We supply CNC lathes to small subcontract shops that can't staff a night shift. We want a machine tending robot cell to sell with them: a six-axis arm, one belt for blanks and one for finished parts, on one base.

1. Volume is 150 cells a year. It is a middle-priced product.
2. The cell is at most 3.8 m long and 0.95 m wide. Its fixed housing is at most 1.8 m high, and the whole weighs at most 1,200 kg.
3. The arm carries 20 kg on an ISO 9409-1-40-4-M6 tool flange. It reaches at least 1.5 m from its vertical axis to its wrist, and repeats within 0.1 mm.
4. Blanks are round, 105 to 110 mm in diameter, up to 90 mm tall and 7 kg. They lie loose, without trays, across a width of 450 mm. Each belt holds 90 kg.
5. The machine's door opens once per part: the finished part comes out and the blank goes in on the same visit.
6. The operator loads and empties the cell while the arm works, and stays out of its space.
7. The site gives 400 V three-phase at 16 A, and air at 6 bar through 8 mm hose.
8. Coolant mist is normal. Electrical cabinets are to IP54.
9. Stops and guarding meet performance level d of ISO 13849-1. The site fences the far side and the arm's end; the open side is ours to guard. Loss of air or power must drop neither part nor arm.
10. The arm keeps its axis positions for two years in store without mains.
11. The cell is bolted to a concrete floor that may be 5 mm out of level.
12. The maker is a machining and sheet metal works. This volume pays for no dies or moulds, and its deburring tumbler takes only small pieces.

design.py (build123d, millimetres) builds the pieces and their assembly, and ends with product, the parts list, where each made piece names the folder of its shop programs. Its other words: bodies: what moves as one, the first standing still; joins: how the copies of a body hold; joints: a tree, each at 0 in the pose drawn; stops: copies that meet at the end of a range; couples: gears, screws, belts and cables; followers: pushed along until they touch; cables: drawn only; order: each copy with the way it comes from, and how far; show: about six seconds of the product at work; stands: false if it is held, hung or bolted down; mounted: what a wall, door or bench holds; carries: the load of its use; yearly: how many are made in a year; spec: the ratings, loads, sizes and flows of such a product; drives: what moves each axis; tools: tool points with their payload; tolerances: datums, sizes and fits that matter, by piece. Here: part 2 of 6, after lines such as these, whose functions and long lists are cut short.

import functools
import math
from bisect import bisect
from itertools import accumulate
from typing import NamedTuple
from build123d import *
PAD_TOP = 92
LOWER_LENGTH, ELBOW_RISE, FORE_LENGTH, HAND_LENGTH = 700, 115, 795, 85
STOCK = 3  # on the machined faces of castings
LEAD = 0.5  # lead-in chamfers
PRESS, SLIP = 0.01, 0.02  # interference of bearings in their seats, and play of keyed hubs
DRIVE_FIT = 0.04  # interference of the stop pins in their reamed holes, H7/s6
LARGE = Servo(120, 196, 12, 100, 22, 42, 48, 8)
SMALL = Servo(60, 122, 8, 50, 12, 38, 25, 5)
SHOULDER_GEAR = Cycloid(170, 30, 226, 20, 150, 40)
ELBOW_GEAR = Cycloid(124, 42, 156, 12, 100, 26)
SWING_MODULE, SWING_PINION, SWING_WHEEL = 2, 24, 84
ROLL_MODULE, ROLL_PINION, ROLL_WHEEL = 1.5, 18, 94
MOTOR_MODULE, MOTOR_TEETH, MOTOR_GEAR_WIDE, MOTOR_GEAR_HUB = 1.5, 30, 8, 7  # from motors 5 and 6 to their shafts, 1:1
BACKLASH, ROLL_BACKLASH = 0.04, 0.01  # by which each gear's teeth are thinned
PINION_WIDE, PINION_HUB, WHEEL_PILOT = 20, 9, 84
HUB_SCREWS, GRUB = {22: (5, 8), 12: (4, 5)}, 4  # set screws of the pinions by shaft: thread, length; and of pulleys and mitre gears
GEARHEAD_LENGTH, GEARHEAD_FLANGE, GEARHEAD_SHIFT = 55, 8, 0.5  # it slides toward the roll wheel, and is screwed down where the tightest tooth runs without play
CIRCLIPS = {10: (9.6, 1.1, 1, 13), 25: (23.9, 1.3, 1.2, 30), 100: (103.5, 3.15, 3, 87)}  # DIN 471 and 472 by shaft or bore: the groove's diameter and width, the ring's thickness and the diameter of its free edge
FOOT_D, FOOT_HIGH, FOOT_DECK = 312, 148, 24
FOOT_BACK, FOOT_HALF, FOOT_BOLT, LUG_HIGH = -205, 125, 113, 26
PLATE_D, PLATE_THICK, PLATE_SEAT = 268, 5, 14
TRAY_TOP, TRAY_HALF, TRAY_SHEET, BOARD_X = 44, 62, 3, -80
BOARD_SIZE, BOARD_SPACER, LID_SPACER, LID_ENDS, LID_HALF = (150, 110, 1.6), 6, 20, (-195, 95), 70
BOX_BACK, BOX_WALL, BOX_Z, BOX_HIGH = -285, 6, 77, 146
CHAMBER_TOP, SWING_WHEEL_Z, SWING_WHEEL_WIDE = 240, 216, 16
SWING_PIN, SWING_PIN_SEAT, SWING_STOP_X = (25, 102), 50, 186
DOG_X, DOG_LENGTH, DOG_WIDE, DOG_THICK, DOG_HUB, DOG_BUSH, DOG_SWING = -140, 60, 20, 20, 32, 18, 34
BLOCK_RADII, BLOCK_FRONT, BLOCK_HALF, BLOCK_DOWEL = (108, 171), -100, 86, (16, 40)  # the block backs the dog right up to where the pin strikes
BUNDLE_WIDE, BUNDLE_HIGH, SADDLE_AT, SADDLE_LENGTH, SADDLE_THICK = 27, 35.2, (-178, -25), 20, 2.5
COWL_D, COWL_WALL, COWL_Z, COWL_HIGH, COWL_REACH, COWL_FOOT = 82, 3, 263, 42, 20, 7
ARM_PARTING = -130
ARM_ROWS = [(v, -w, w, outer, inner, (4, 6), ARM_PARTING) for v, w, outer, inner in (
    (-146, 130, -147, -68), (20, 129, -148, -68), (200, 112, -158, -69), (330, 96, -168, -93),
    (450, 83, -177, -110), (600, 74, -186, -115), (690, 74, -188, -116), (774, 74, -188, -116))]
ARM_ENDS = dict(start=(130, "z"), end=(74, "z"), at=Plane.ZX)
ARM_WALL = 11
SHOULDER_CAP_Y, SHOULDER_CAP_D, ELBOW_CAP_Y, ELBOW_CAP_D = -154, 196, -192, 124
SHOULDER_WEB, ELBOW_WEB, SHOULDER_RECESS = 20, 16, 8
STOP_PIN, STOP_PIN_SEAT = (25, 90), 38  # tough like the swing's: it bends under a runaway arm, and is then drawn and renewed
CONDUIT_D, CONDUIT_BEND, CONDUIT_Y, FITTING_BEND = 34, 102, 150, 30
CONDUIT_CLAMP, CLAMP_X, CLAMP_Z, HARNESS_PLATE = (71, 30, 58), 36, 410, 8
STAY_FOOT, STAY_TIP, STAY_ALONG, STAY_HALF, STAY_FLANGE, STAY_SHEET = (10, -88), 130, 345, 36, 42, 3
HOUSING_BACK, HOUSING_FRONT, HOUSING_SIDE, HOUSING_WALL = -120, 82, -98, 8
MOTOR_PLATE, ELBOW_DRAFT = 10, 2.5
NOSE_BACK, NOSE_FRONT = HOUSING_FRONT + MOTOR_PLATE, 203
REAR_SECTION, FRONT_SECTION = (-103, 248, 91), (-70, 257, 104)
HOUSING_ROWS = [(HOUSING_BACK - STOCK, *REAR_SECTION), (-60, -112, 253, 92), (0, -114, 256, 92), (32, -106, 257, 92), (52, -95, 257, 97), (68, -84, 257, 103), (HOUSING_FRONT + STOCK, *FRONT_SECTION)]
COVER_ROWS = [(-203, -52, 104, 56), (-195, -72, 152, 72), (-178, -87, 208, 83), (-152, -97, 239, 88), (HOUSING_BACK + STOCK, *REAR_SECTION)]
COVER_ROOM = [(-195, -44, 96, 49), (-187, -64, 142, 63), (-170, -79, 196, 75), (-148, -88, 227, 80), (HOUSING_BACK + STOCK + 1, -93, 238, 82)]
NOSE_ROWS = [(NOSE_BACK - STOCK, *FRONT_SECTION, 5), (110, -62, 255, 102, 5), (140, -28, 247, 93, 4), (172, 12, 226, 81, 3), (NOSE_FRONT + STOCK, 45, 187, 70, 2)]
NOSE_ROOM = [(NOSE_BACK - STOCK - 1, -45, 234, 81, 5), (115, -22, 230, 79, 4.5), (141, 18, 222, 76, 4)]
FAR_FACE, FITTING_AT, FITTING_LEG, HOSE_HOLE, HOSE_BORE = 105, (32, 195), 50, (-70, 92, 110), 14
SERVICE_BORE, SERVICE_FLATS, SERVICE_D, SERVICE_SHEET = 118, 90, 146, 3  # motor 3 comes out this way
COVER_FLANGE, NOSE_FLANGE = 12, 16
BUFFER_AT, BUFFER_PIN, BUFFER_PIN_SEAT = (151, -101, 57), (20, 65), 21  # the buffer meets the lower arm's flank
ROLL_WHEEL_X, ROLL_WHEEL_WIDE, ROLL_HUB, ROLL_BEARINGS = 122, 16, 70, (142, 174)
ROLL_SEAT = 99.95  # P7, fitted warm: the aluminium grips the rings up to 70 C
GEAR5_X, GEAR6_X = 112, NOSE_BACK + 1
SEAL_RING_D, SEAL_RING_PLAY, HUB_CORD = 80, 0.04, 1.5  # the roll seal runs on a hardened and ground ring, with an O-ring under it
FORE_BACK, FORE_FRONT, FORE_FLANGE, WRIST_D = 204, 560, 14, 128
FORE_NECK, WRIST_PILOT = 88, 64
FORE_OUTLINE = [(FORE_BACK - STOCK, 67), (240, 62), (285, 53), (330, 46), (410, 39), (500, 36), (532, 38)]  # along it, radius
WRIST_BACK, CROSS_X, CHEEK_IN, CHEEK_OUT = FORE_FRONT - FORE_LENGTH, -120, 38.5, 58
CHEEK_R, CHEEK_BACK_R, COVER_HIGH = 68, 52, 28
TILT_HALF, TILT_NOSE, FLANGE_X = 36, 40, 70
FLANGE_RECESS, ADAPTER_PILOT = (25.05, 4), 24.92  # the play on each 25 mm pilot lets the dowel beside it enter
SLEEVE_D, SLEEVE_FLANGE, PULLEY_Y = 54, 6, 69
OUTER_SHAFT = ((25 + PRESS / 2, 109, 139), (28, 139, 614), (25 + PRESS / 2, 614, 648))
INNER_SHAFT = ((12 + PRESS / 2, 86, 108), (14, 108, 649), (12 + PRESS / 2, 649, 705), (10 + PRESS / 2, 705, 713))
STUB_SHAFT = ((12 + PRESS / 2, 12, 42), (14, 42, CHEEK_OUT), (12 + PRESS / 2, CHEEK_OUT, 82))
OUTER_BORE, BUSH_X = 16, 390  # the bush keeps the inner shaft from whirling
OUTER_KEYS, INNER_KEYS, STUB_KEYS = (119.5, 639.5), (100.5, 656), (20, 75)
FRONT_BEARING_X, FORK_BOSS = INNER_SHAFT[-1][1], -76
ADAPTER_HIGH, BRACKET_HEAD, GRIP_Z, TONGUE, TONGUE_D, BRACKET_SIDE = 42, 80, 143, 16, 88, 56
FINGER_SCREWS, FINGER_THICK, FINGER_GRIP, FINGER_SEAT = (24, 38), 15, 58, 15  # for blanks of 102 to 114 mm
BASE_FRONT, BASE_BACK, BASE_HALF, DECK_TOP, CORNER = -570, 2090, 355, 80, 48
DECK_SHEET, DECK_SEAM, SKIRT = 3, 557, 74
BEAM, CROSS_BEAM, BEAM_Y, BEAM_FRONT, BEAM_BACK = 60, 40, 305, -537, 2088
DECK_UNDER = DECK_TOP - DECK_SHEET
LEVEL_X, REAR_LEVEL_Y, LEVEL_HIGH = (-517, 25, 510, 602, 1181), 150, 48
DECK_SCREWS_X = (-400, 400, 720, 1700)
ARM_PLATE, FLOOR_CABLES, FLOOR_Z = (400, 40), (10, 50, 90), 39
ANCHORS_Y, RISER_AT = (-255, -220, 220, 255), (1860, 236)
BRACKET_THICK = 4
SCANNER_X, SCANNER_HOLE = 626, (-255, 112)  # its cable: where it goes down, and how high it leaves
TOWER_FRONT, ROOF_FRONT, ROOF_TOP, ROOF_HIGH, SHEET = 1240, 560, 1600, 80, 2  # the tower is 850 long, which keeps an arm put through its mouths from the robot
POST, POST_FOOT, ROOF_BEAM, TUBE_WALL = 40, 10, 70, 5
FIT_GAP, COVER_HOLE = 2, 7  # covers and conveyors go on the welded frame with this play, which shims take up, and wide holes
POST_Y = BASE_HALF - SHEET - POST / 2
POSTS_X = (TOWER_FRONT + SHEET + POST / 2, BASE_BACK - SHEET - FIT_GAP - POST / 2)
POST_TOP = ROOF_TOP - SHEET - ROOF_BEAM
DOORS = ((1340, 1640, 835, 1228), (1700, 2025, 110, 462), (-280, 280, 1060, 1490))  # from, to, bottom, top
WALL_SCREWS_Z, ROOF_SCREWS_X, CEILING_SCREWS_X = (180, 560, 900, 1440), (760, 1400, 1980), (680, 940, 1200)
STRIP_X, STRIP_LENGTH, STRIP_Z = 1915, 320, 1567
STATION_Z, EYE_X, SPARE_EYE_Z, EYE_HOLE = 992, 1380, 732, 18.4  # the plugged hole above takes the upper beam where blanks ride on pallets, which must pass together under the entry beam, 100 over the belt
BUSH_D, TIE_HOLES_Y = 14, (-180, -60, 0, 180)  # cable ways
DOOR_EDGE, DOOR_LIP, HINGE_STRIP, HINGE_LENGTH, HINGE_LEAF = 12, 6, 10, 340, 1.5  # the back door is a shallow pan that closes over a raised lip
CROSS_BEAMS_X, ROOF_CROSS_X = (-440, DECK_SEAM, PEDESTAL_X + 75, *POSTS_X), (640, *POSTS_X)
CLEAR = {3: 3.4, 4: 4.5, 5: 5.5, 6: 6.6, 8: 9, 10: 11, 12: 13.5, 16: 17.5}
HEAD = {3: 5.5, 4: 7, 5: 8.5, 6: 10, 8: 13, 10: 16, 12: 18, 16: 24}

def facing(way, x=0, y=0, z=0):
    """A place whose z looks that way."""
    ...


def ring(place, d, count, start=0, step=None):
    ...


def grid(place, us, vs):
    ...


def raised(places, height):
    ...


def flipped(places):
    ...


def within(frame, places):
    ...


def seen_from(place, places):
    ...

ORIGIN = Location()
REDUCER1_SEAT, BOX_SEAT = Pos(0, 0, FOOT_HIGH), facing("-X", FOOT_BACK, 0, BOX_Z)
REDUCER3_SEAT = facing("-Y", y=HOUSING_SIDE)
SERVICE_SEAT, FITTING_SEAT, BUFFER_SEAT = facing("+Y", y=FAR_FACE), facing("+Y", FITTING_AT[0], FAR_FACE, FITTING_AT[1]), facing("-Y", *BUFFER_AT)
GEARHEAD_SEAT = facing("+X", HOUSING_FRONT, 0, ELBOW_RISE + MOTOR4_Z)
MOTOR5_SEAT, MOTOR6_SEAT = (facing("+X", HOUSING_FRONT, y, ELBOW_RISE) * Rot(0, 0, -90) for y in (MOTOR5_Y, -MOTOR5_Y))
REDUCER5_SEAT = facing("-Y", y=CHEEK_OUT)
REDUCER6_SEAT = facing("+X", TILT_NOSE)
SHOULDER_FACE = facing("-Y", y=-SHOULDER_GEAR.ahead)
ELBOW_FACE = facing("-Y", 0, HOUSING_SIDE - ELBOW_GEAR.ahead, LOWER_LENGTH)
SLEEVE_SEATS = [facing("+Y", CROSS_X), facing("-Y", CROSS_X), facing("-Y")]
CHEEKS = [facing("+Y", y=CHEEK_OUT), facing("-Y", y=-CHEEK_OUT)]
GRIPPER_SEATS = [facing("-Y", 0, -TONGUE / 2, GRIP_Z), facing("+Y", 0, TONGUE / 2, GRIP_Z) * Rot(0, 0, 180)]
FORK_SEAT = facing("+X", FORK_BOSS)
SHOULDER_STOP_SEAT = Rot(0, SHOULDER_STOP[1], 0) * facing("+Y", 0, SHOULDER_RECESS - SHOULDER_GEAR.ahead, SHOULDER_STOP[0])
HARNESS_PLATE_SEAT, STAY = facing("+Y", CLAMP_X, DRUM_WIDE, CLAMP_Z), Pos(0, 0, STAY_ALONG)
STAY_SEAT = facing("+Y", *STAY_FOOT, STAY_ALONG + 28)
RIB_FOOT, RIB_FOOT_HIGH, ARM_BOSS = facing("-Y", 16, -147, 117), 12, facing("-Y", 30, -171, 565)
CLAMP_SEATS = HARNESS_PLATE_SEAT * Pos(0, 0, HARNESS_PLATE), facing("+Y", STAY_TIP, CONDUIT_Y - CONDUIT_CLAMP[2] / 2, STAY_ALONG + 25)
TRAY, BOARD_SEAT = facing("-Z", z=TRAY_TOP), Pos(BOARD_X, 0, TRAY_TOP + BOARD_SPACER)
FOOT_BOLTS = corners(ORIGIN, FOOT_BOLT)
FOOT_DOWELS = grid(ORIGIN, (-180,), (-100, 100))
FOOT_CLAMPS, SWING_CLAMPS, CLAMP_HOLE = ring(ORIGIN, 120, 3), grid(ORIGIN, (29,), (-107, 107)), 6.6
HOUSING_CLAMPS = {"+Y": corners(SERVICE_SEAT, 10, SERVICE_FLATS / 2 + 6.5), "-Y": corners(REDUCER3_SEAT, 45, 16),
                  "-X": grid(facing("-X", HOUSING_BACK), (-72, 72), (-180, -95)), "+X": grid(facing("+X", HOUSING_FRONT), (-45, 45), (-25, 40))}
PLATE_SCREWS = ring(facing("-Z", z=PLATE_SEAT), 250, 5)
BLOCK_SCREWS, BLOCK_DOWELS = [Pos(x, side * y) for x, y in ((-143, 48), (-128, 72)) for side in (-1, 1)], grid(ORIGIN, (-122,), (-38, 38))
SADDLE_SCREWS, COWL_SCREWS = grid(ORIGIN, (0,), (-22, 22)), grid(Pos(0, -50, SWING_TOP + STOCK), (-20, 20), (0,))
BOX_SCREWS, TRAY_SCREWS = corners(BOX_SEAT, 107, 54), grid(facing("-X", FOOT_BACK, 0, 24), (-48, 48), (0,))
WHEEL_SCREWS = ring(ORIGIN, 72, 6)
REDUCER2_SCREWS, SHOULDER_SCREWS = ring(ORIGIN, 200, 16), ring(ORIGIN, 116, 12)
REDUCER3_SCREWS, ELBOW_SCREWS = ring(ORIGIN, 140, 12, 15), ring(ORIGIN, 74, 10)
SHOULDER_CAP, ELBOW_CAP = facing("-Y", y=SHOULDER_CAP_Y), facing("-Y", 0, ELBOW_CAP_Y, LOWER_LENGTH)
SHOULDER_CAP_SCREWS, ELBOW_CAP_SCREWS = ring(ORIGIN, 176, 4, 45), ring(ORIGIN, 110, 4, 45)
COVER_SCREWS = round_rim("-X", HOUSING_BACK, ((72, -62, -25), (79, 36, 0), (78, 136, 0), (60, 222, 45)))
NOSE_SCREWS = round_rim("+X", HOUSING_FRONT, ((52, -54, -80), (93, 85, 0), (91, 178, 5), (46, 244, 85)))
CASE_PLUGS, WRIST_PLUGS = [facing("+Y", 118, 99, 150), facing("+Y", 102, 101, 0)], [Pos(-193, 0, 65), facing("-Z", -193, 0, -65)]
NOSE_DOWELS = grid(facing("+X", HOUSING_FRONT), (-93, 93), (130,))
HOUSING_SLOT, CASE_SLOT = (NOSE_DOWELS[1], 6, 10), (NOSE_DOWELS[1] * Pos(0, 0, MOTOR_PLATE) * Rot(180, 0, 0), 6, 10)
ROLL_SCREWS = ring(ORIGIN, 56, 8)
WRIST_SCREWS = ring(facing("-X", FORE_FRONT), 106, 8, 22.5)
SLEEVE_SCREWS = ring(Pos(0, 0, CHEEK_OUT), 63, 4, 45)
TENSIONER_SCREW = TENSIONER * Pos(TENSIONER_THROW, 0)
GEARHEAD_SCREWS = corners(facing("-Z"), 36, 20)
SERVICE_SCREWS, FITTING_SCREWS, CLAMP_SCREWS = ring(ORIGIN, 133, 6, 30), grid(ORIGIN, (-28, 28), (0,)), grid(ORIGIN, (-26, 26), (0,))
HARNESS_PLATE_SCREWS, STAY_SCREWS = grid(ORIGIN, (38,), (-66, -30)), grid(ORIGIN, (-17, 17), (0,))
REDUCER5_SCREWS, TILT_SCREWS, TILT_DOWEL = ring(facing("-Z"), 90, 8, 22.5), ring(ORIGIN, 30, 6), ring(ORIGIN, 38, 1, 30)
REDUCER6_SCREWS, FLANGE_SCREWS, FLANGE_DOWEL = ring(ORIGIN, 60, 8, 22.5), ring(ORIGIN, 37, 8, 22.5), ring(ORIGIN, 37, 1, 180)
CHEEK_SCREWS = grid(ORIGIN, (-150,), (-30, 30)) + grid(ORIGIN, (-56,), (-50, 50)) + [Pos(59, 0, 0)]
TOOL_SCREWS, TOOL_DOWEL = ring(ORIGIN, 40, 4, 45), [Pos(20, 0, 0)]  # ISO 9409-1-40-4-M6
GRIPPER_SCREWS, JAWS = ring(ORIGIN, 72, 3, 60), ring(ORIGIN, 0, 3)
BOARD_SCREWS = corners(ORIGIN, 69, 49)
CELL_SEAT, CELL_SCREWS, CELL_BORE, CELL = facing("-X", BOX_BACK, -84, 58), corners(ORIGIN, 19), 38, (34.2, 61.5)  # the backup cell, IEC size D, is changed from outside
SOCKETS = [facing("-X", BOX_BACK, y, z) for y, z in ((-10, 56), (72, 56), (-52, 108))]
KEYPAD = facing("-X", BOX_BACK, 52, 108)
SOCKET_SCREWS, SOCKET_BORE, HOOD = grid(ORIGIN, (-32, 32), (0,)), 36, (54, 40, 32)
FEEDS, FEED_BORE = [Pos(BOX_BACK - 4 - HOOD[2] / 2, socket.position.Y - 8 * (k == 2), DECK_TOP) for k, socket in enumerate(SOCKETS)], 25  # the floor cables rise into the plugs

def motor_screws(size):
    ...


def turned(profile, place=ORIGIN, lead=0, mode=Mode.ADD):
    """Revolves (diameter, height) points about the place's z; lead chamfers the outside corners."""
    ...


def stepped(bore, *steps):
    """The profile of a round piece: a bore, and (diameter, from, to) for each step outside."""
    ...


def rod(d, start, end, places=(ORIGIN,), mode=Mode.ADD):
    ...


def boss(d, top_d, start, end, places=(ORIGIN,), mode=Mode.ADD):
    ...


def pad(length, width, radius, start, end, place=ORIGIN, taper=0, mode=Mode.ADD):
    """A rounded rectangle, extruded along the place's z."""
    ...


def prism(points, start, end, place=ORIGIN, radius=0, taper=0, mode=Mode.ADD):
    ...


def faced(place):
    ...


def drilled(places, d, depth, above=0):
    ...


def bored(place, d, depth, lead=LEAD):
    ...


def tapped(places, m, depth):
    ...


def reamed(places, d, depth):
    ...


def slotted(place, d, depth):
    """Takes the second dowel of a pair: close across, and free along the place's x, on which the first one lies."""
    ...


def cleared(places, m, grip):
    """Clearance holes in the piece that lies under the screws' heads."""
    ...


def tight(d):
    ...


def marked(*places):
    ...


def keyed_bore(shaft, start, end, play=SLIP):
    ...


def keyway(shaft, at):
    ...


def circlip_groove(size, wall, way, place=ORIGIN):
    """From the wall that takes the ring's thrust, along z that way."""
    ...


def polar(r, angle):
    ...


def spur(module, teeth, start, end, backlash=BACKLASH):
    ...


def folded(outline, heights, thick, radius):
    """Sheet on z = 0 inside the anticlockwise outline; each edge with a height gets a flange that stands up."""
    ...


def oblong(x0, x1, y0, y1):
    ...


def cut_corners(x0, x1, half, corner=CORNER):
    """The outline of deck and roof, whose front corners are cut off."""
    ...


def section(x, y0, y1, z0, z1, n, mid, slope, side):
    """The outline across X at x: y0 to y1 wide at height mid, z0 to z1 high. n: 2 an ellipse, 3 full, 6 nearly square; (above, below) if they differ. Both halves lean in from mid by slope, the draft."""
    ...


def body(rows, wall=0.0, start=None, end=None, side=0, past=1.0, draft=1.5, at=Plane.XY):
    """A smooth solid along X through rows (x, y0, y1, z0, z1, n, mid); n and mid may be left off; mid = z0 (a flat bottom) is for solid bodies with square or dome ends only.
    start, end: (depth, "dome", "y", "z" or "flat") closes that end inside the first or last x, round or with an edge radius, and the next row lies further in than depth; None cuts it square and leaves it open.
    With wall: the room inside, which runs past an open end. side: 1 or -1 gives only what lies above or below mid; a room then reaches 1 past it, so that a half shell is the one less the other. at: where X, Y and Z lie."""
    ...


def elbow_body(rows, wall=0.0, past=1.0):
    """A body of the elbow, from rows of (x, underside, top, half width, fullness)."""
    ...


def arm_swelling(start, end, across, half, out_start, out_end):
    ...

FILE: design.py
@functools.cache
def lower_arm_shape():
    with BuildPart() as shape:
        add(body(ARM_ROWS, **ARM_ENDS))
        boss(232, 226, -112, SHOULDER_RECESS - SHOULDER_GEAR.ahead + STOCK, [facing("+Y")])
        pad(54, 84, 26, -46, STOCK, SHOULDER_STOP_SEAT * Pos(0, 15), taper=3)
        pad(2 * STAY_HALF + 4, 38, 8, -20, STOCK, STAY_SEAT, taper=4)
        boss(32, 24, -16, 0, [facing("-Y", -110, SHOULDER_CAP_Y + 1, -14)])
        boss(SHOULDER_CAP_D + 6, SHOULDER_CAP_D + 4, -18, STOCK, [SHOULDER_CAP])
        boss(ELBOW_CAP_D + 5, ELBOW_CAP_D + 2, -30, STOCK, [ELBOW_CAP])
        add(arm_swelling(130, 325, 34, 20, -160, -184))
        pad(64, 22, 8, 0, RIB_FOOT_HIGH, RIB_FOOT, taper=5)
        pad(96, 30, 12, 0, -148 - ELBOW_CAP_Y + STOCK, facing("-Y", 26, -148, 335), taper=4)
        boss(44, 34, 0, 21, [ARM_BOSS])
        boss(44, 36, -14, 5.5, [SHOULDER_FACE, ELBOW_FACE], Mode.SUBTRACT)
    return shape.part


@functools.cache
def lower_arm_core():
    with BuildPart() as core:
        add(body(ARM_ROWS, ARM_WALL, **ARM_ENDS))
        boss(36, 22, -4, 10, [ARM_BOSS])  # keeps the wall even under the boss
        boss(118, 108, -20, ELBOW_WEB + STOCK + 6, [ELBOW_FACE], Mode.SUBTRACT)
        turned([(0, SHOULDER_WEB + STOCK), (148, SHOULDER_WEB + STOCK), (152, 100), (146, 150), (0, 150)], SHOULDER_FACE)
        turned([(0, ELBOW_WEB + STOCK), (94, ELBOW_WEB + STOCK), (96, 60), (92, 105), (0, 105)], ELBOW_FACE)
    return core.part


def make_lower_arm():
    with BuildPart() as arm:
        add(lower_arm_shape())
        add(lower_arm_core(), mode=Mode.SUBTRACT)
        for face, gear, recess, web, screws, m, clear in ((SHOULDER_FACE, SHOULDER_GEAR, SHOULDER_RECESS, SHOULDER_WEB, SHOULDER_SCREWS, 12, 240), (ELBOW_FACE, ELBOW_GEAR, 6, ELBOW_WEB, ELBOW_SCREWS, 8, 164)):
            mouth = face * Pos(0, 0, -recess) * Rot(180, 0, 0)
            drilled([mouth], clear, 0, 8)
            bored(mouth, gear.output, recess)
            drilled(within(face, raised(screws, web)), HEAD[m] + 2, 0, STOCK + 1)
            cleared(within(face, screws), m, web)
            drilled([face], CLAMP_HOLE, 0, web + STOCK + 1)
        for cap, d, screws, m in ((SHOULDER_CAP, SHOULDER_CAP_D, SHOULDER_CAP_SCREWS, 5), (ELBOW_CAP, ELBOW_CAP_D, ELBOW_CAP_SCREWS, 4)):
            drilled([cap], d + 10, 0, STOCK + 1)
            tapped(within(cap, screws), m, 2 * m + 1)
        faced(ELBOW_CAP)
        drilled([SHOULDER_STOP_SEAT, STAY_SEAT], 100, 0, STOCK + 1)
        reamed([SHOULDER_STOP_SEAT], STOP_PIN[0], STOP_PIN_SEAT)
        tapped(within(STAY_SEAT, STAY_SCREWS), 8, 14)
        marked(facing("+X", 113, -SHOULDER_GEAR.ahead, 0), Pos(0, ARM_PARTING, ARM_ROWS[-1][0]))
    return arm.part


@functools.cache
def housing_shape():
    with BuildPart() as shape:
        add(elbow_body(HOUSING_ROWS))
        boss(ELBOW_GEAR.flange + 4, ELBOW_GEAR.flange + 1, -26, 8, [REDUCER3_SEAT])  # the casting lies on it for milling
        boss(SERVICE_D + 6, SERVICE_D + 3, -34, STOCK, [SERVICE_SEAT])
        pad(78, 56, 14, -24, STOCK, FITTING_SEAT, taper=4)
    return shape.part


@functools.cache
def housing_core():
    with BuildPart() as core:
        add(elbow_body(HOUSING_ROWS, HOUSING_WALL))
        pad(HOUSING_FRONT - HOUSING_BACK - 40, 600, 0, -200, 200, facing("+Y", (HOUSING_FRONT + HOUSING_BACK) / 2), mode=Mode.INTERSECT)
        boss(ELBOW_GEAR.flange + 2, ELBOW_GEAR.flange + 8, -22, 5, [REDUCER3_SEAT], Mode.SUBTRACT)
        for seat, d, flats, start, end in ((REDUCER3_SEAT, ELBOW_GEAR.body - 9, (76, 150), -30, 35), (SERVICE_SEAT, SERVICE_BORE, (150, SERVICE_FLATS + 2), -40, 30)):
            with BuildPart():  # the flats leave room for the clamping holes
                boss(d + 3, d, start, end, [seat])
                pad(*flats, 0, start, end, seat, taper=1, mode=Mode.INTERSECT)
        pad(132, 290, 45, -30, 12, facing("-X", HOUSING_BACK, 0, 75))
        pad(158, 176, 30, -40, 12, facing("+X", HOUSING_FRONT, 0, 148))
    return core.part


def make_elbow_housing():
    with BuildPart() as housing:
        add(housing_shape())
        add(housing_core(), mode=Mode.SUBTRACT)
        faced(facing("-X", HOUSING_BACK))
        faced(facing("+X", HOUSING_FRONT))
        drilled([REDUCER3_SEAT], ELBOW_GEAR.flange + 10, 0, 12)
        bored(REDUCER3_SEAT, ELBOW_GEAR.body, 24)
        tapped(within(REDUCER3_SEAT, REDUCER3_SCREWS), 6, 15)
        tapped(COVER_SCREWS, 6, 14)
        tapped(NOSE_SCREWS, 6, 16)
        reamed(NOSE_DOWELS[:1], *HOUSING_SLOT[1:])
        slotted(*HOUSING_SLOT)
        faced(SERVICE_SEAT)
        bored(FITTING_SEAT, CONDUIT_D, 32)
        tapped(within(SERVICE_SEAT, SERVICE_SCREWS) + within(FITTING_SEAT, FITTING_SCREWS), 5, 11)
        drilled([facing("+Y", *HOSE_HOLE)], HOSE_BORE, 16, 20)
        drilled([hole for holes in HOUSING_CLAMPS.values() for hole in holes], CLAMP_HOLE, 30)
        marked(facing("-Y", 0, -92, 92))
    return housing.part


def scallops(places, floor, grow=0, mode=Mode.SUBTRACT):
    """Pockets for the heads of a rim's screws, open to the outside."""
    for place in places:
        pad(60 + 2 * grow, 18 + 2 * grow, 8 + grow, floor, 110, place * Pos(21, 0), taper=-2, mode=mode)


@functools.cache
def cover_shape():
    with BuildPart() as shape:
        add(elbow_body(COVER_ROWS))
        prism([(-188, 50), (-215, 22), (-215, 110)], -120, 120, facing("-Y"), mode=Mode.SUBTRACT)
        scallops(COVER_SCREWS, COVER_FLANGE + 2)
    return shape.part


@functools.cache
def cover_core():
    with BuildPart() as core:
        add(elbow_body(COVER_ROOM))
        prism([(-180, 50), (-215, 12), (-215, 126)], -120, 120, facing("-Y"), mode=Mode.SUBTRACT)
        scallops(COVER_SCREWS, -8, 6)
    return core.part


def make_rear_cover():
    with BuildPart() as cover:
        add(cover_shape())
        add(cover_core(), mode=Mode.SUBTRACT)
        faced(facing("+X", HOUSING_BACK))
        cleared(COVER_SCREWS, 6, COVER_FLANGE)
        drilled(raised(COVER_SCREWS, COVER_FLANGE), 14, 0, STOCK)
    return cover.part


ROLL_AXIS = facing("+X", z=ELBOW_RISE)
ROLL_GROOVES = (ROLL_BEARINGS[0] + 19, -1), (ROLL_BEARINGS[1] - 3, 1)  # two circlips part the bearings, so that both sit in one bore


@functools.cache
def gear_case_shape():
    with BuildPart() as shape:
        add(elbow_body(NOSE_ROWS))
        pad(34, 38, 8, NOSE_BACK - STOCK, BUFFER_AT[0] + 20, facing("+X", 0, BUFFER_AT[1] + 15, BUFFER_AT[2]), taper=1.5)
        scallops(NOSE_SCREWS, MOTOR_PLATE + NOSE_FLANGE + 2)
    return shape.part


@functools.cache
def gear_case_core():
    with BuildPart() as core:
        add(elbow_body(NOSE_ROOM))
        scallops(NOSE_SCREWS, 0, 6)
        turned([(0, 110), (80, 110), (86, 141), (86, NOSE_FRONT + STOCK), (82, NOSE_FRONT + 35), (0, NOSE_FRONT + 35)], ROLL_AXIS)
    return core.part


def make_gear_case():
    with BuildPart() as case:
        add(gear_case_shape())
        add(gear_case_core(), mode=Mode.SUBTRACT)
        faced(facing("-X", NOSE_BACK))
        faced(facing("+X", NOSE_FRONT))
        bored(ROLL_AXIS * Pos(0, 0, NOSE_FRONT), ROLL_SEAT, NOSE_FRONT - ROLL_BEARINGS[0] + 3)
        for wall, way in ROLL_GROOVES:
            circlip_groove(100, wall, way, ROLL_AXIS)
        cleared(raised(NOSE_SCREWS, MOTOR_PLATE), 6, NOSE_FLANGE)
        drilled(raised(NOSE_SCREWS, MOTOR_PLATE + NOSE_FLANGE), 14, 0, STOCK)
        reamed(flipped(raised(NOSE_DOWELS[:1], MOTOR_PLATE)), *CASE_SLOT[1:])
        slotted(*CASE_SLOT)
        reamed(raised([BUFFER_SEAT], 1), BUFFER_PIN[0], BUFFER_PIN_SEAT + 1)
        drilled(CASE_PLUGS, 10, 32, 5)
        marked(Pos(NOSE_FRONT - 6, 0, 197))
    return case.part


@functools.cache
def forearm_shape():
    flange = FORE_FRONT - FORE_FLANGE - STOCK
    with BuildPart() as shape:
        with BuildSketch():
            with BuildLine():
                Spline(*FORE_OUTLINE, (flange - 3, 41))
                Polyline((flange - 3, 41), (flange, WRIST_D / 2), (FORE_FRONT + STOCK, WRIST_D / 2), (FORE_FRONT + STOCK, 0), (FORE_OUTLINE[0][0], 0), FORE_OUTLINE[0])
            make_face()
        revolve(axis=Axis.X)
    return shape.part


@functools.cache
def forearm_core():
    with BuildPart() as core:
        turned([(0, FORE_BACK - 45), (40, FORE_BACK - 45), (40, 228), (78, 244), (86, 285), (74, 330), (61, 410), (55, 500), (55, FORE_FRONT + 45), (0, FORE_FRONT + 45)], facing("+X"))
    return core.part


def make_forearm():
    with BuildPart() as tube:
        add(forearm_shape())
        add(forearm_core(), mode=Mode.SUBTRACT)
        back, front = facing("-X", FORE_BACK), facing("+X", FORE_FRONT)
        faced(back)
        faced(front)
        bored(back, ROLL_HUB, 4)
        tapped(within(back * Pos(0, 0, -4), ROLL_SCREWS), 6, 16)
        bored(front, WRIST_PILOT, 10)
        turned(stepped(FORE_NECK, (140, -FORE_FLANGE - 6, -FORE_FLANGE)), front, mode=Mode.SUBTRACT)
        cleared(WRIST_SCREWS, 8, FORE_FLANGE)
        marked(Pos(FORE_BACK + 6, 0, 65.5))
    return tube.part


def cheek_outline(inset=0):
    """Two circles, about the cross shafts and about axis 5, and their tangents."""
    front, back = CHEEK_R - inset, CHEEK_BACK_R - inset
    angle = math.acos((front - back) / CROSS_X)
    a, b = polar(front, angle), Vector(CROSS_X, 0) + polar(back, angle)
    mirrored = lambda p: Vector(p.X, -p.Y)
    return Face(Wire([Edge.make_three_point_arc(mirrored(a), (front, 0), a), Edge.make_line(a, b),
                      Edge.make_three_point_arc(b, (CROSS_X - back, 0), mirrored(b)), Edge.make_line(mirrored(b), mirrored(a))]))


@functools.cache
def wrist_shape():
    side = CHEEK_OUT + STOCK
    with BuildPart() as shape:
        extrude(facing("+Y") * cheek_outline(), side + 2, both=True)
        prism([(side + 2, 0), (side, 75), (-side, 75), (-side - 2, 0), (-side, -75), (side, -75)], -200, 100, facing("+X"), mode=Mode.INTERSECT)
        turned([(0, WRIST_BACK - STOCK), (WRIST_D, WRIST_BACK - STOCK), (WRIST_D + 4, -170), (WRIST_D + 4, -125), (WRIST_D - 20, -70), (0, -70)], facing("+X"))
        fork = [Wire.make_polygon([(x, -y, z), (100, -y, z), (100, y, z), (x, y, z)])
                for x, y, z in ((-104, CHEEK_IN + 2, -75), (-87, CHEEK_IN + 1, -35), (-85, CHEEK_IN, 0), (-87, CHEEK_IN + 1, 35), (-104, CHEEK_IN + 2, 75))]
        add(Solid.make_loft(fork, ruled=True), mode=Mode.SUBTRACT)
        boss(34, 28, -14, 2, [FORK_SEAT])
    return shape.part


@functools.cache
def wrist_core():
    with BuildPart() as core:
        turned([(0, WRIST_BACK - 45), (58, WRIST_BACK - 45), (58, -214), (96, -200), (96, -186), (58, -168), (58, -96), (52, -93), (0, -93)], facing("+X"))
        rod(SLEEVE_D - 6, -100, 100, SLEEVE_SEATS[:1])
    return core.part


def make_wrist_body():
    with BuildPart() as wrist:
        add(wrist_shape())
        add(wrist_core(), mode=Mode.SUBTRACT)
        back = facing("-X", WRIST_BACK)
        faced(back)
        bored(back, WRIST_PILOT, 10)
        tapped(within(Pos(-FORE_LENGTH, 0, 0), WRIST_SCREWS), 8, 18)
        for cheek in CHEEKS:
            extrude(cheek * cheek_outline(-1), 12, dir=Plane(cheek).z_dir, mode=Mode.SUBTRACT)
            bored(cheek * Pos(CROSS_X, 0), SLEEVE_D, CHEEK_OUT - 8)
            tapped(within(cheek, CHEEK_SCREWS), 4, 10)
            tapped([cheek * TENSIONER_SCREW], 6, 12)
        bored(CHEEKS[0], 80, CHEEK_OUT - TILT_HALF)
        bored(CHEEKS[1], SLEEVE_D, CHEEK_OUT - TILT_HALF)
        tapped([seat * screw for seat in SLEEVE_SEATS for screw in SLEEVE_SCREWS] + within(REDUCER5_SEAT, REDUCER5_SCREWS), 4, 12)
        drilled([FORK_SEAT], 40, 0, 3)
        bored(FORK_SEAT, tight(19), FORE_LENGTH + FORK_BOSS - FRONT_BEARING_X)  # bearing 6800
        drilled([FORK_SEAT], 16.5, 20)
        drilled(WRIST_PLUGS, 10, 20, 3)
        marked(Pos(0, CHEEK_IN + 7, CHEEK_R))
    return wrist.part


def make_connector_box():
    with BuildPart() as box:
        add(connector_box_shape())
        add(connector_box_core(), mode=Mode.SUBTRACT)
        faced(facing("+X", FOOT_BACK))
        pad(270, 150, 0, 0, 5, facing("-X", BOX_BACK, 0, 61), mode=Mode.SUBTRACT)
        cleared(BOX_SCREWS, 6, FOOT_BACK - BOX_BACK)
        drilled(raised(BOX_SCREWS, 20), 11, 0, 70)
        drilled(SOCKETS + [KEYPAD], SOCKET_BORE, 12)
        drilled([CELL_SEAT], CELL_BORE, 12)
        tapped([place * screw for place in SOCKETS + [KEYPAD] for screw in SOCKET_SCREWS] + within(CELL_SEAT, CELL_SCREWS), 4, 12)
    return box.part


@functools.cache
def connector_box_shape():
    deep = FOOT_BACK - BOX_BACK
    with BuildPart() as shape:
        pad(2 * FOOT_HALF - 2, BOX_HIGH, 12, -STOCK, deep + 2, BOX_SEAT, taper=2)
        fillet(shape.edges().group_by(Axis.X)[0], 5)
        pad(110, 9, 3, deep - 10, deep + 20, facing("-X", FOOT_BACK, 58, 141), taper=2)  # guards the brake buttons
    return shape.part


@functools.cache
def connector_box_core():
    with BuildPart() as core:
        pad(2 * FOOT_HALF - 16, BOX_HIGH - 14, 8, -STOCK - 1, FOOT_BACK - BOX_BACK - BOX_WALL - 2, BOX_SEAT, taper=2)
        for screw in BOX_SCREWS:
            pad(38, 38, 9, -STOCK - 2, FOOT_BACK - BOX_BACK, screw * Pos(math.copysign(10, screw.position.Y), math.copysign(10, BOX_Z - screw.position.Z)), mode=Mode.SUBTRACT)
    return core.part


# ---------------------------------------------------------------- milled, turned and printed pieces of the arm
def make_bottom_plate():
    with BuildPart() as plate:
        rod(PLATE_D, 0, PLATE_THICK)
        cleared(ring(ORIGIN, 250, len(PLATE_SCREWS)), 6, PLATE_THICK)
    return plate.part


def make_board_tray():
    with BuildPart() as tray:  # draws out behind the connector box, with board and lid
        folded(oblong(FOOT_BACK - TRAY_SHEET, 0, -TRAY_HALF, TRAY_HALF), (0, 0, 0, 29), TRAY_SHEET, TRAY_SHEET)
        cleared(seen_from(TRAY, TRAY_SCREWS), 5, TRAY_SHEET)
        drilled(within(Pos(BOARD_X, 0), BOARD_SCREWS), 3, 0, TRAY_SHEET)
    return tray.part


def make_board_lid():
    with BuildPart() as lid:  # roofs the board, and carries the harness's loop and its saddle
        prism(oblong(*LID_ENDS, -LID_HALF, LID_HALF), 0, TRAY_SHEET, radius=12)
        cleared(within(Pos(BOARD_X, 0), BOARD_SCREWS), 3, TRAY_SHEET)
        drilled(within(Pos(*SADDLE_AT), SADDLE_SCREWS), 4, 0, TRAY_SHEET)
    return lid.part


def make_swing_wheel():
    with BuildPart() as wheel:
        spur(SWING_MODULE, SWING_WHEEL, 0, SWING_WHEEL_WIDE)
        rod(61, 0, SWING_WHEEL_WIDE, mode=Mode.SUBTRACT)
        bored(facing("-Z"), WHEEL_PILOT, 3)
        cleared(WHEEL_SCREWS, 5, SWING_WHEEL_WIDE)
    return wheel.part


def hub_screw(shaft, hub=PINION_HUB):
    return facing("+Y", 0, shaft / 2 + HUB_SCREWS[shaft][1], -hub / 2)


def make_pinion(module, teeth, shaft, backlash=BACKLASH, wide=PINION_WIDE, hub=PINION_HUB):
    m, length = HUB_SCREWS[shaft]
    with BuildPart() as pinion:
        spur(module, teeth, 0, wide, backlash)
        rod(shaft + 2 * length, -hub, 0)
        keyed_bore(shaft, -hub, wide, play=0)
        drilled([hub_screw(shaft, hub)], m, length + 1)
    return pinion.part


def make_swing_pinion():
    return make_pinion(SWING_MODULE, SWING_PINION, LARGE.shaft)


def make_roll_pinion():
    return make_pinion(ROLL_MODULE, ROLL_PINION, SMALL.shaft, ROLL_BACKLASH)


def make_motor_gear():
    return make_pinion(MOTOR_MODULE, MOTOR_TEETH, SMALL.shaft, BACKLASH, MOTOR_GEAR_WIDE, MOTOR_GEAR_HUB)


def make_shaft_gear():
    with BuildPart() as gear:
        spur(MOTOR_MODULE, MOTOR_TEETH, 0, MOTOR_GEAR_WIDE)
        rod(36, -MOTOR_GEAR_HUB, 0)
        keyed_bore(25, -MOTOR_GEAR_HUB, MOTOR_GEAR_WIDE)
    return gear.part


ROLL_HUB_LENGTH, ROLL_RECESS = FORE_BACK + 4 - ROLL_WHEEL_X, 10


def make_roll_wheel():
    shoulder = ROLL_BEARINGS[0] - ROLL_WHEEL_X
    with BuildPart() as wheel:
        spur(ROLL_MODULE, ROLL_WHEEL, 0, ROLL_WHEEL_WIDE, ROLL_BACKLASH)
        turned(stepped(0, (78, ROLL_WHEEL_WIDE - 2, shoulder), (ROLL_HUB + PRESS / 2, shoulder, ROLL_HUB_LENGTH)), lead=LEAD)
        bored(facing("-Z"), 70, ROLL_RECESS)
        bored(facing("-Z", z=ROLL_RECESS), tight(37), 7)  # bearing 6805
        bored(Pos(0, 0, ROLL_HUB_LENGTH), 38, 7)  # lip seal
        rod(33, 0, ROLL_HUB_LENGTH, mode=Mode.SUBTRACT)
        cleared(ROLL_SCREWS, 6, ROLL_HUB_LENGTH)
    return wheel.part


SEAL_RING_LENGTH, HUB_GROOVE = FORE_BACK - ROLL_BEARINGS[1] - 16, 2.2


def make_seal_ring():
    with BuildPart() as collar:  # its length, matched at assembly, sets the preload of the bearing pair
        turned(stepped(ROLL_HUB + SEAL_RING_PLAY, (SEAL_RING_D, 0, SEAL_RING_LENGTH)), lead=LEAD)
        drilled([Pos(0, 0, SEAL_RING_LENGTH)], ROLL_HUB + 1.6 * HUB_CORD, HUB_GROOVE)
    return collar.part


MOTOR_PLATE_SEAT = facing("+X", HOUSING_FRONT)


def make_motor_plate():
    low, high, half = FRONT_SECTION
    here = lambda places: seen_from(MOTOR_PLATE_SEAT, places)
    with BuildPart() as plate:
        extrude(MOTOR_PLATE_SEAT.inverse() * Plane.XZ.location * Face(section(HOUSING_FRONT, low, high, -half, half, 5, 0, math.tan(math.radians(ELBOW_DRAFT)), 0)), MOTOR_PLATE, dir=(0, 0, 1))
        drilled(here([MOTOR5_SEAT, MOTOR6_SEAT]), SMALL.pilot, 0, MOTOR_PLATE)
        drilled(here([GEARHEAD_SEAT]), SMALL.pilot + 2 * GEARHEAD_SHIFT, 0, MOTOR_PLATE)
        drilled(here([seat * screw for seat in (MOTOR5_SEAT, MOTOR6_SEAT) for screw in motor_screws(SMALL)] + within(GEARHEAD_SEAT, GEARHEAD_SCREWS)), 5, MOTOR_PLATE)
        bored(Pos(0, ELBOW_RISE, MOTOR_PLATE), 21 + PRESS, 6)  # bearing 6801, which floats
        drilled([Pos(0, ELBOW_RISE, MOTOR_PLATE)], 17, 7)
        cleared(here(NOSE_SCREWS), 6, MOTOR_PLATE)
        drilled(here(NOSE_DOWELS), 6, 0, MOTOR_PLATE)
    return plate.part


OUTER_GROOVE, INNER_GROOVE = (25, GEAR5_X - CIRCLIPS[25][2], 1), (10, FRONT_BEARING_X + 5 + CIRCLIPS[10][2], -1)


def make_outer_shaft():
    with BuildPart() as shaft:
        turned(stepped(OUTER_BORE, *OUTER_SHAFT), lead=LEAD)
        drilled([facing("-Z", z=OUTER_SHAFT[0][1])], 20, 3)  # lip seal
        circlip_groove(*OUTER_GROOVE)
        for at in OUTER_KEYS:
            keyway(25, at)
    return shaft.part


def make_inner_shaft():
    with BuildPart() as shaft:
        turned(stepped(0, *INNER_SHAFT), lead=0.3)
        circlip_groove(*INNER_GROOVE)
        for at in INNER_KEYS:
            keyway(12, at)
    return shaft.part


def make_stub_shaft():
    with BuildPart() as shaft:
        turned(stepped(0, *STUB_SHAFT), lead=0.3)
        for at in STUB_KEYS:
            keyway(12, at)
    return shaft.part


def make_wrist_pilot():
    with BuildPart() as sleeve:  # centres the wrist on the forearm and carries the outer shaft
        turned([(42, -9.9), (WRIST_PILOT - 0.04, -9.9), (WRIST_PILOT - 0.04, 9.9), (54, 9.9), (54, 66), (tight(47), 66), (tight(47), 54), (42, 54)], lead=LEAD)  # bearing 6005
    return sleeve.part


def make_sleeve(start, journal=0):
    top, seat = CHEEK_OUT + SLEEVE_FLANGE, tight(24)
    outside = [(journal, start), (journal, TILT_HALF), (44, TILT_HALF), (44, TILT_HALF + 2), (SLEEVE_D - 0.04, TILT_HALF + 2)] if journal else [(SLEEVE_D - 0.04, start)]
    with BuildPart() as sleeve:  # two bearings 6901
        turned([*outside, (SLEEVE_D - 0.04, CHEEK_OUT), (72, CHEEK_OUT), (72, top), (seat, top), (seat, top - 6), (21, top - 6), (21, start + 6), (seat, start + 6), (seat, start)], lead=LEAD)
        cleared(SLEEVE_SCREWS, 4, SLEEVE_FLANGE)
    return sleeve.part


SLEEVE_START, TRUNNION_START, TILT_FACE, TILT_WEB = 36, 28, 33, 7
TILT_BORE, TILT_FLOAT = 52 + PRESS, 1  # the reducer's bearing alone locates axis 5
TILT_SEAT = facing("-Y", y=TILT_FACE)


def make_cross_sleeve():
    return make_sleeve(SLEEVE_START)


def make_trunnion():
    return make_sleeve(TRUNNION_START, 40 + PRESS / 2)

def make_tilt_housing():
    far, near = facing("+Y", y=TILT_HALF), facing("-Y", y=-TILT_HALF)
    with BuildPart() as housing:
        with BuildSketch(Plane.XZ):
            Circle(TILT_HALF)
            Rectangle(TILT_NOSE, 2 * TILT_HALF, align=(Align.MIN, Align.CENTER))
        extrude(amount=TILT_HALF, both=True)
        bored(near, TILT_BORE, 7 + TILT_FLOAT)  # bearing 6808, whose outer ring floats
        drilled([near], 46, 2 * TILT_HALF - 10)
        bored(far, 56, TILT_HALF - TILT_FACE)
        cleared(within(TILT_SEAT, TILT_SCREWS), 5, TILT_WEB)
        drilled(within(TILT_SEAT, TILT_DOWEL), 5, 0, TILT_WEB)
        bored(REDUCER6_SEAT, 50, 3.5)
        drilled([REDUCER6_SEAT], 36, TILT_NOSE - 12)
        tapped(within(REDUCER6_SEAT, REDUCER6_SCREWS), 4, 9)
        marked(Pos(0, TILT_HALF - 7, TILT_HALF))
    return housing.part


FLANGE_THICK = HAND_LENGTH - FLANGE_X


def make_tool_flange():
    with BuildPart() as flange:  # ISO 9409-1-40-4-M6
        recess, floor = FLANGE_RECESS[0], FLANGE_RECESS[1] - FLANGE_THICK
        turned([(recess, -FLANGE_THICK), (50, -FLANGE_THICK), (50, 0), (25, 0), (25, floor + LEAD), (recess, floor)], lead=LEAD)
        drilled(TOOL_SCREWS + TOOL_DOWEL, 6, FLANGE_THICK)
        drilled(FLANGE_DOWEL, 4, FLANGE_THICK)
        drilled(FLANGE_SCREWS, CLEAR[4], FLANGE_THICK)
        drilled(FLANGE_SCREWS, 7.5, 6)
        marked(facing("-X", -25, 0, 4 - FLANGE_THICK))
    return flange.part


def make_tool_adapter():
    with BuildPart() as adapter:
        turned(stepped(0, (ADAPTER_PILOT, -5, 0), (50, 0, 12), (90, 12, ADAPTER_HIGH)), lead=LEAD)
        cleared(TOOL_SCREWS, 6, ADAPTER_HIGH)
        drilled(TOOL_DOWEL, 6, 0, ADAPTER_HIGH)
    return adapter.part


def make_gripper_bracket():
    with BuildPart() as bracket:
        pad(BRACKET_SIDE, BRACKET_SIDE, 0, ADAPTER_HIGH, BRACKET_HEAD)
        with BuildSketch(Plane.XZ) as tongue:
            with Locations((0, GRIP_Z)):
                Rectangle(BRACKET_SIDE, GRIP_Z - BRACKET_HEAD, align=(Align.CENTER, Align.MAX))
                Circle(TONGUE_D / 2)
            fillet(tongue.vertices().group_by(Axis.Y)[1], 12)
        extrude(amount=TONGUE / 2, both=True)
        drilled(GRIPPER_SEATS[:1], 20, TONGUE)
        drilled([seat * screw for seat in GRIPPER_SEATS for screw in GRIPPER_SCREWS], 6, TONGUE)
        cleared(raised(TOOL_SCREWS, ADAPTER_HIGH), 6, BRACKET_HEAD - ADAPTER_HIGH)
        reamed(flipped(raised(TOOL_DOWEL, ADAPTER_HIGH)), 6, 10)
    return bracket.part


def make_finger():
    with BuildPart() as finger:
        with BuildSketch() as side:
            Polygon((18, 0), (FINGER_GRIP, 0), (68, 12), (68, 32), (FINGER_GRIP, 32), (FINGER_GRIP, FINGER_SEAT), (46, FINGER_SEAT), (46, 10), (18, 10), align=None)
            fillet([side.vertices().sort_by_distance(corner)[0] for corner in ((FINGER_GRIP, FINGER_SEAT), (46, 10))], 1)
        extrude(amount=FINGER_THICK / 2, both=True)
        cleared(grid(facing("+Y"), FINGER_SCREWS, (0,)), 4, 10)
    return finger.part


def make_arm_cap(d, screws, m, swelling):
    with BuildPart() as cap:
        rod(d, 0, 7)
        fillet(cap.edges().sort_by(Axis.Z)[-1], 3)
        length, width, at, high = swelling
        pad(length, width, 12, 6, high, Pos(*at), taper=20)
        pad(length - 8, width - 8, 8, 3, high - 3, Pos(*at), taper=20, mode=Mode.SUBTRACT)
        rod(d - 40, 0, 4, mode=Mode.SUBTRACT)
        cleared(screws, m, 7)
        drilled(raised(screws, 3), HEAD[m] + 2.5, 0, 5)
    return cap.part


def make_shoulder_cap():
    return make_arm_cap(SHOULDER_CAP_D, SHOULDER_CAP_SCREWS, 5, (70, 52, (8, 44), 20))


def make_elbow_cap():
    return make_arm_cap(ELBOW_CAP_D, ELBOW_CAP_SCREWS, 4, (56, 36, (6, -14), 14))


def make_wrist_cover():
    with BuildPart() as cover:
        extrude(cheek_outline(2), COVER_HIGH, dir=(0, 0, 1))
        fillet(cover.edges().group_by(Axis.Z)[-1], 12)
        turned([(80, COVER_HIGH - 1), (106, COVER_HIGH - 1), (104, COVER_HIGH + 3), (90, COVER_HIGH + 3)])
        with BuildPart(mode=Mode.SUBTRACT) as room:
            extrude(cheek_outline(5), COVER_HIGH - 2.5, dir=(0, 0, 1))
            fillet(room.edges().group_by(Axis.Z)[-1], 9)
            rod(13, 0, COVER_HIGH, CHEEK_SCREWS, Mode.SUBTRACT)
        cleared(CHEEK_SCREWS, 4, 8)
        drilled(raised(CHEEK_SCREWS, 8), 8, 0, COVER_HIGH)
    return cover.part


def make_stop_dog():
    with BuildPart() as dog:
        with BuildSketch() as outline:
            Circle(DOG_HUB / 2)
            Rectangle(DOG_LENGTH, DOG_WIDE, align=(Align.MAX, Align.CENTER))
            fillet(outline.vertices().filter_by(lambda v: v.X < 0), 3)
        extrude(amount=DOG_THICK)
        drilled([ORIGIN], DOG_BUSH + 0.25, 0, DOG_THICK)
    return dog.part


def make_stop_block():
    with BuildPart() as block:
        with BuildSketch():
            Circle(BLOCK_RADII[1])
            Circle(BLOCK_RADII[0], mode=Mode.SUBTRACT)
            with Locations((BLOCK_FRONT, 0)):
                Rectangle(BLOCK_RADII[1], 2 * BLOCK_HALF, align=(Align.MAX, Align.CENTER), mode=Mode.INTERSECT)
            with Locations((DOG_X, 0)):
                Circle(DOG_HUB / 2 + 3, mode=Mode.SUBTRACT)
                for turn in (-DOG_SWING, 0, DOG_SWING):
                    Rectangle(DOG_LENGTH, DOG_WIDE, rotation=turn, align=(Align.MAX, Align.CENTER), mode=Mode.SUBTRACT)
        extrude(amount=DOG_THICK)
        cleared(BLOCK_SCREWS, 12, DOG_THICK)
        drilled(BLOCK_DOWELS, BLOCK_DOWEL[0], 0, DOG_THICK)
    return block.part


def make_tough_pin(d, length):
    with BuildPart() as pin:
        turned(stepped(0, (d + DRIVE_FIT, 0, length)), lead=1)
        tapped([Pos(0, 0, length)], 8, 12)  # for the puller
    return pin.part


def make_swing_stop_pin():
    return make_tough_pin(*SWING_PIN)


def make_stop_pin():
    return make_tough_pin(*STOP_PIN)


def make_cable_cowl():
    with BuildPart() as cowl:
        pad(56, 28, 8, 0, COWL_WALL, Pos(0, -44, COWL_Z))
        rod(12, 0, COWL_FOOT, COWL_SCREWS)
        for r, mode in ((COWL_D / 2, Mode.ADD), (COWL_D / 2 - COWL_WALL, Mode.SUBTRACT)):
            with BuildSketch(Plane.XZ) as arch:
                with Locations((0, COWL_Z + COWL_HIGH)):
                    Circle(r)
                    Rectangle(2 * r, COWL_HIGH, align=(Align.CENTER, Align.MAX))
            extrude(arch.sketch, -COWL_REACH, mode=mode)
            with BuildSketch(Plane.XZ) as half:
                add(arch.sketch_local)
                split(bisect_by=Plane.YZ, keep=Keep.BOTTOM)
            revolve(half.sketch, Axis.Z, 180, mode=mode)
        cleared(COWL_SCREWS, 5, COWL_FOOT)
    return cowl.part


def make_service_cover():
    with BuildPart() as cover:
        rod(SERVICE_D, 0, SERVICE_SHEET)
        cleared(SERVICE_SCREWS, 5, SERVICE_SHEET)
    return cover.part


def make_harness_plate():
    with BuildPart() as plate:
        prism([(-36, -16), (24, -76), (48, -76), (48, 16), (-36, 16)], 0, HARNESS_PLATE, radius=5)
        cleared(HARNESS_PLATE_SCREWS, 6, HARNESS_PLATE)
        drilled(CLAMP_SCREWS, 6, 0, HARNESS_PLATE)
    return plate.part


def make_harness_stay():
    (foot, near), far, half = STAY_FOOT, CLAMP_SEATS[1].position.Y, STAY_HALF + 6
    with BuildPart() as stay:  # holds the conduit clear of all that the elbow sweeps
        folded([(foot - STAY_HALF, near), (foot + STAY_HALF, near), (STAY_TIP + half, far - 34), (STAY_TIP + half, far), (STAY_TIP - half, far), (foot - STAY_HALF, near + 34)],
               (STAY_FLANGE, 18, 0) * 2, STAY_SHEET, STAY_SHEET)
        cleared(seen_from(STAY, within(STAY_SEAT, STAY_SCREWS)), 8, STAY_SHEET)
        drilled(seen_from(STAY, within(CLAMP_SEATS[1], CLAMP_SCREWS)), CLEAR[6], STAY_SHEET)
    return stay.part


def make_measuring_board():
    with BuildPart() as board:
        pad(*BOARD_SIZE[:2], 0, 0, BOARD_SIZE[2])
        drilled(BOARD_SCREWS, 3.2, 0, BOARD_SIZE[2])
    return board.part


# ---------------------------------------------------------------- base
DECK = facing("-Z", z=DECK_TOP)
LEVELS = grid(ORIGIN, LEVEL_X, (-BEAM_Y, BEAM_Y)) + grid(ORIGIN, POSTS_X[1:], (-REAR_LEVEL_Y, REAR_LEVEL_Y))
DECK_SCREWS = grid(Pos(0, 0, DECK_UNDER), DECK_SCREWS_X, (-BEAM_Y, BEAM_Y))
TOWER_ANCHORS = grid(Pos(0, 0, DECK_TOP), POSTS_X, ANCHORS_Y)
PEDESTAL_ANCHORS = grid(Pos(0, 0, DECK_TOP), CROSS_BEAMS_X[2:3], ANCHORS_Y[::3])
SCANNER = facing("-Y", SCANNER_X, -BASE_HALF)
BRACKET_SCREWS, SCANNER_SCREWS = grid(ORIGIN, (-57, 57), (42,)), grid(ORIGIN, (-35, 35), (98, 132))
BEAM_SPAN = 2 * BEAM_Y - BEAM


def make_side_beam():
    with BuildPart() as beam:
        pad(BEAM_BACK - BEAM_FRONT, BEAM, 0, -BEAM, 0, Pos((BEAM_BACK + BEAM_FRONT) / 2, 0))
        drilled(grid(ORIGIN, LEVEL_X, (0,)), 20, BEAM)
        tapped(grid(ORIGIN, DECK_SCREWS_X, (0,)), 6, 12)
    return beam.part


def make_cross_beam():
    with BuildPart() as beam:
        pad(CROSS_BEAM, BEAM_SPAN, 0, -BEAM, 0)
        drilled(grid(ORIGIN, (0,), (-REAR_LEVEL_Y, REAR_LEVEL_Y)), 20, BEAM)
        tapped(grid(ORIGIN, (0,), ANCHORS_Y), 10, 22)
        drilled(grid(facing("+X", CROSS_BEAM / 2), FLOOR_CABLES, (FLOOR_Z - DECK_UNDER,)), 25, CROSS_BEAM)
    return beam.part


def make_arm_plate():
    with BuildPart() as plate:
        pad(ARM_PLATE[0], BEAM_SPAN, 0, 0, ARM_PLATE[1])
        drilled(FOOT_BOLTS, 16, 0, ARM_PLATE[1])
    return plate.part


def pad_outline(grow=0):
    with BuildSketch() as outline:
        Circle(FOOT_D / 2 + 5 + grow)
        with Locations((FOOT_BACK / 2, 0)):
            RectangleRounded(-FOOT_BACK + 2 * grow, 2 * (FOOT_HALF + 6 + grow), 10 + grow)
        with Locations(*FOOT_BOLTS):
            Circle(32 + grow)
    return outline.sketch


def make_arm_pad():
    thick = PAD_TOP - DECK_UNDER
    with BuildPart() as plate:  # faced and reamed on the welded base
        extrude(pad_outline(), thick)
        cleared(FOOT_BOLTS, 16, thick)
        drilled(FOOT_DOWELS, 10, 0, thick)
    return plate.part


def make_deck(outline, heights, start, end):
    here = lambda places: seen_from(DECK, [p for p in places if start < p.position.X < end])
    with BuildPart() as deck:
        folded(outline, heights, DECK_SHEET, DECK_SHEET)
        drilled(here(raised(LEVELS, DECK_TOP)), 40, 5, 1)
        cleared(here(DECK_SCREWS), 6, DECK_SHEET)
        if start < 0:
            extrude(pad_outline(7), DECK_SHEET, mode=Mode.SUBTRACT)  # room for the pad's weld
            drilled(here(FEEDS), FEED_BORE, 5, 1)
        else:
            drilled(here(TOWER_ANCHORS + PEDESTAL_ANCHORS), CLEAR[10], 5, 1)
            drilled(here([Pos(*RISER_AT, DECK_TOP)]), 70, 5, 1)
            drilled(here([Pos(SCANNER_X, SCANNER_HOLE[0], DECK_TOP)]), BUSH_D, 5, 1)
            drilled(here(within(SCANNER, BRACKET_SCREWS)), 8.7, 5)  # clinch nuts M6
    return deck.part


def make_front_deck():
    return make_deck(cut_corners(BASE_FRONT, DECK_SEAM - 0.5, BASE_HALF), (SKIRT, 0, SKIRT, SKIRT, SKIRT, SKIRT), BASE_FRONT, DECK_SEAM)


def make_rear_deck():
    return make_deck(oblong(DECK_SEAM + 0.5, BASE_BACK, -BASE_HALF, BASE_HALF), (SKIRT, 0, SKIRT, 0), DECK_SEAM, BASE_BACK)


def make_scanner_bracket():
    with BuildPart() as bracket:
        prism([(-76, 14), (76, 14), (76, 76), (50, 150), (-50, 150), (-76, 76)], 0, BRACKET_THICK, radius=8)
        cleared(BRACKET_SCREWS, 6, BRACKET_THICK)
        cleared(SCANNER_SCREWS, 5, BRACKET_THICK)
        drilled([Pos(0, SCANNER_HOLE[1])], BUSH_D, 0, BRACKET_THICK)
    return bracket.part


# ---------------------------------------------------------------- tower
POST_BOTTOM, TIE_HALF, ROOF_BEAM_ENDS = DECK_TOP + POST_FOOT, POST_Y - POST / 2, (ROOF_CROSS_X[0] - POST / 2, BASE_BACK - 8)
POSTS = [Pos(x, side * POST_Y) * Rot(0, 0, 90 - 90 * side) for x in POSTS_X for side in (-1, 1)]
ROOF, STRIP = facing("-Z", z=ROOF_TOP), facing("-Y", STRIP_X, -BASE_HALF - FIT_GAP, STRIP_Z)
WALLS = [facing("+Y", y=-BASE_HALF), facing("-Y", y=BASE_HALF)]
WALL_SCREWS = [facing(way, x, side * POST_Y, z) for side in (-1, 1) for way, x in (("-X", TOWER_FRONT + SHEET), ("+X", BASE_BACK - SHEET)) for z in WALL_SCREWS_Z]
ROOF_SCREWS = grid(Pos(0, 0, ROOF_TOP - SHEET), ROOF_SCREWS_X, (-POST_Y, POST_Y))
CEILING_SCREWS = grid(facing("-Z", z=POST_TOP), CEILING_SCREWS_X, (-POST_Y, POST_Y))
STATION = facing("-Y", POSTS_X[1], -BASE_HALF, STATION_Z)
STATION_SCREWS = grid(ORIGIN, (0,), (-62, 62))
DOOR_SEATS = [Pos(x, -BASE_HALF, (low + high) / 2) * Rot(0, turn, 0) for x, turn, (_, _, low, high) in zip((DOORS[0][0], DOORS[1][1]), (0, 180), DOORS)]
BACK_DOOR_OUT = SHEET + HINGE_LEAF + HINGE_STRIP  # from the back panel's face to the door's
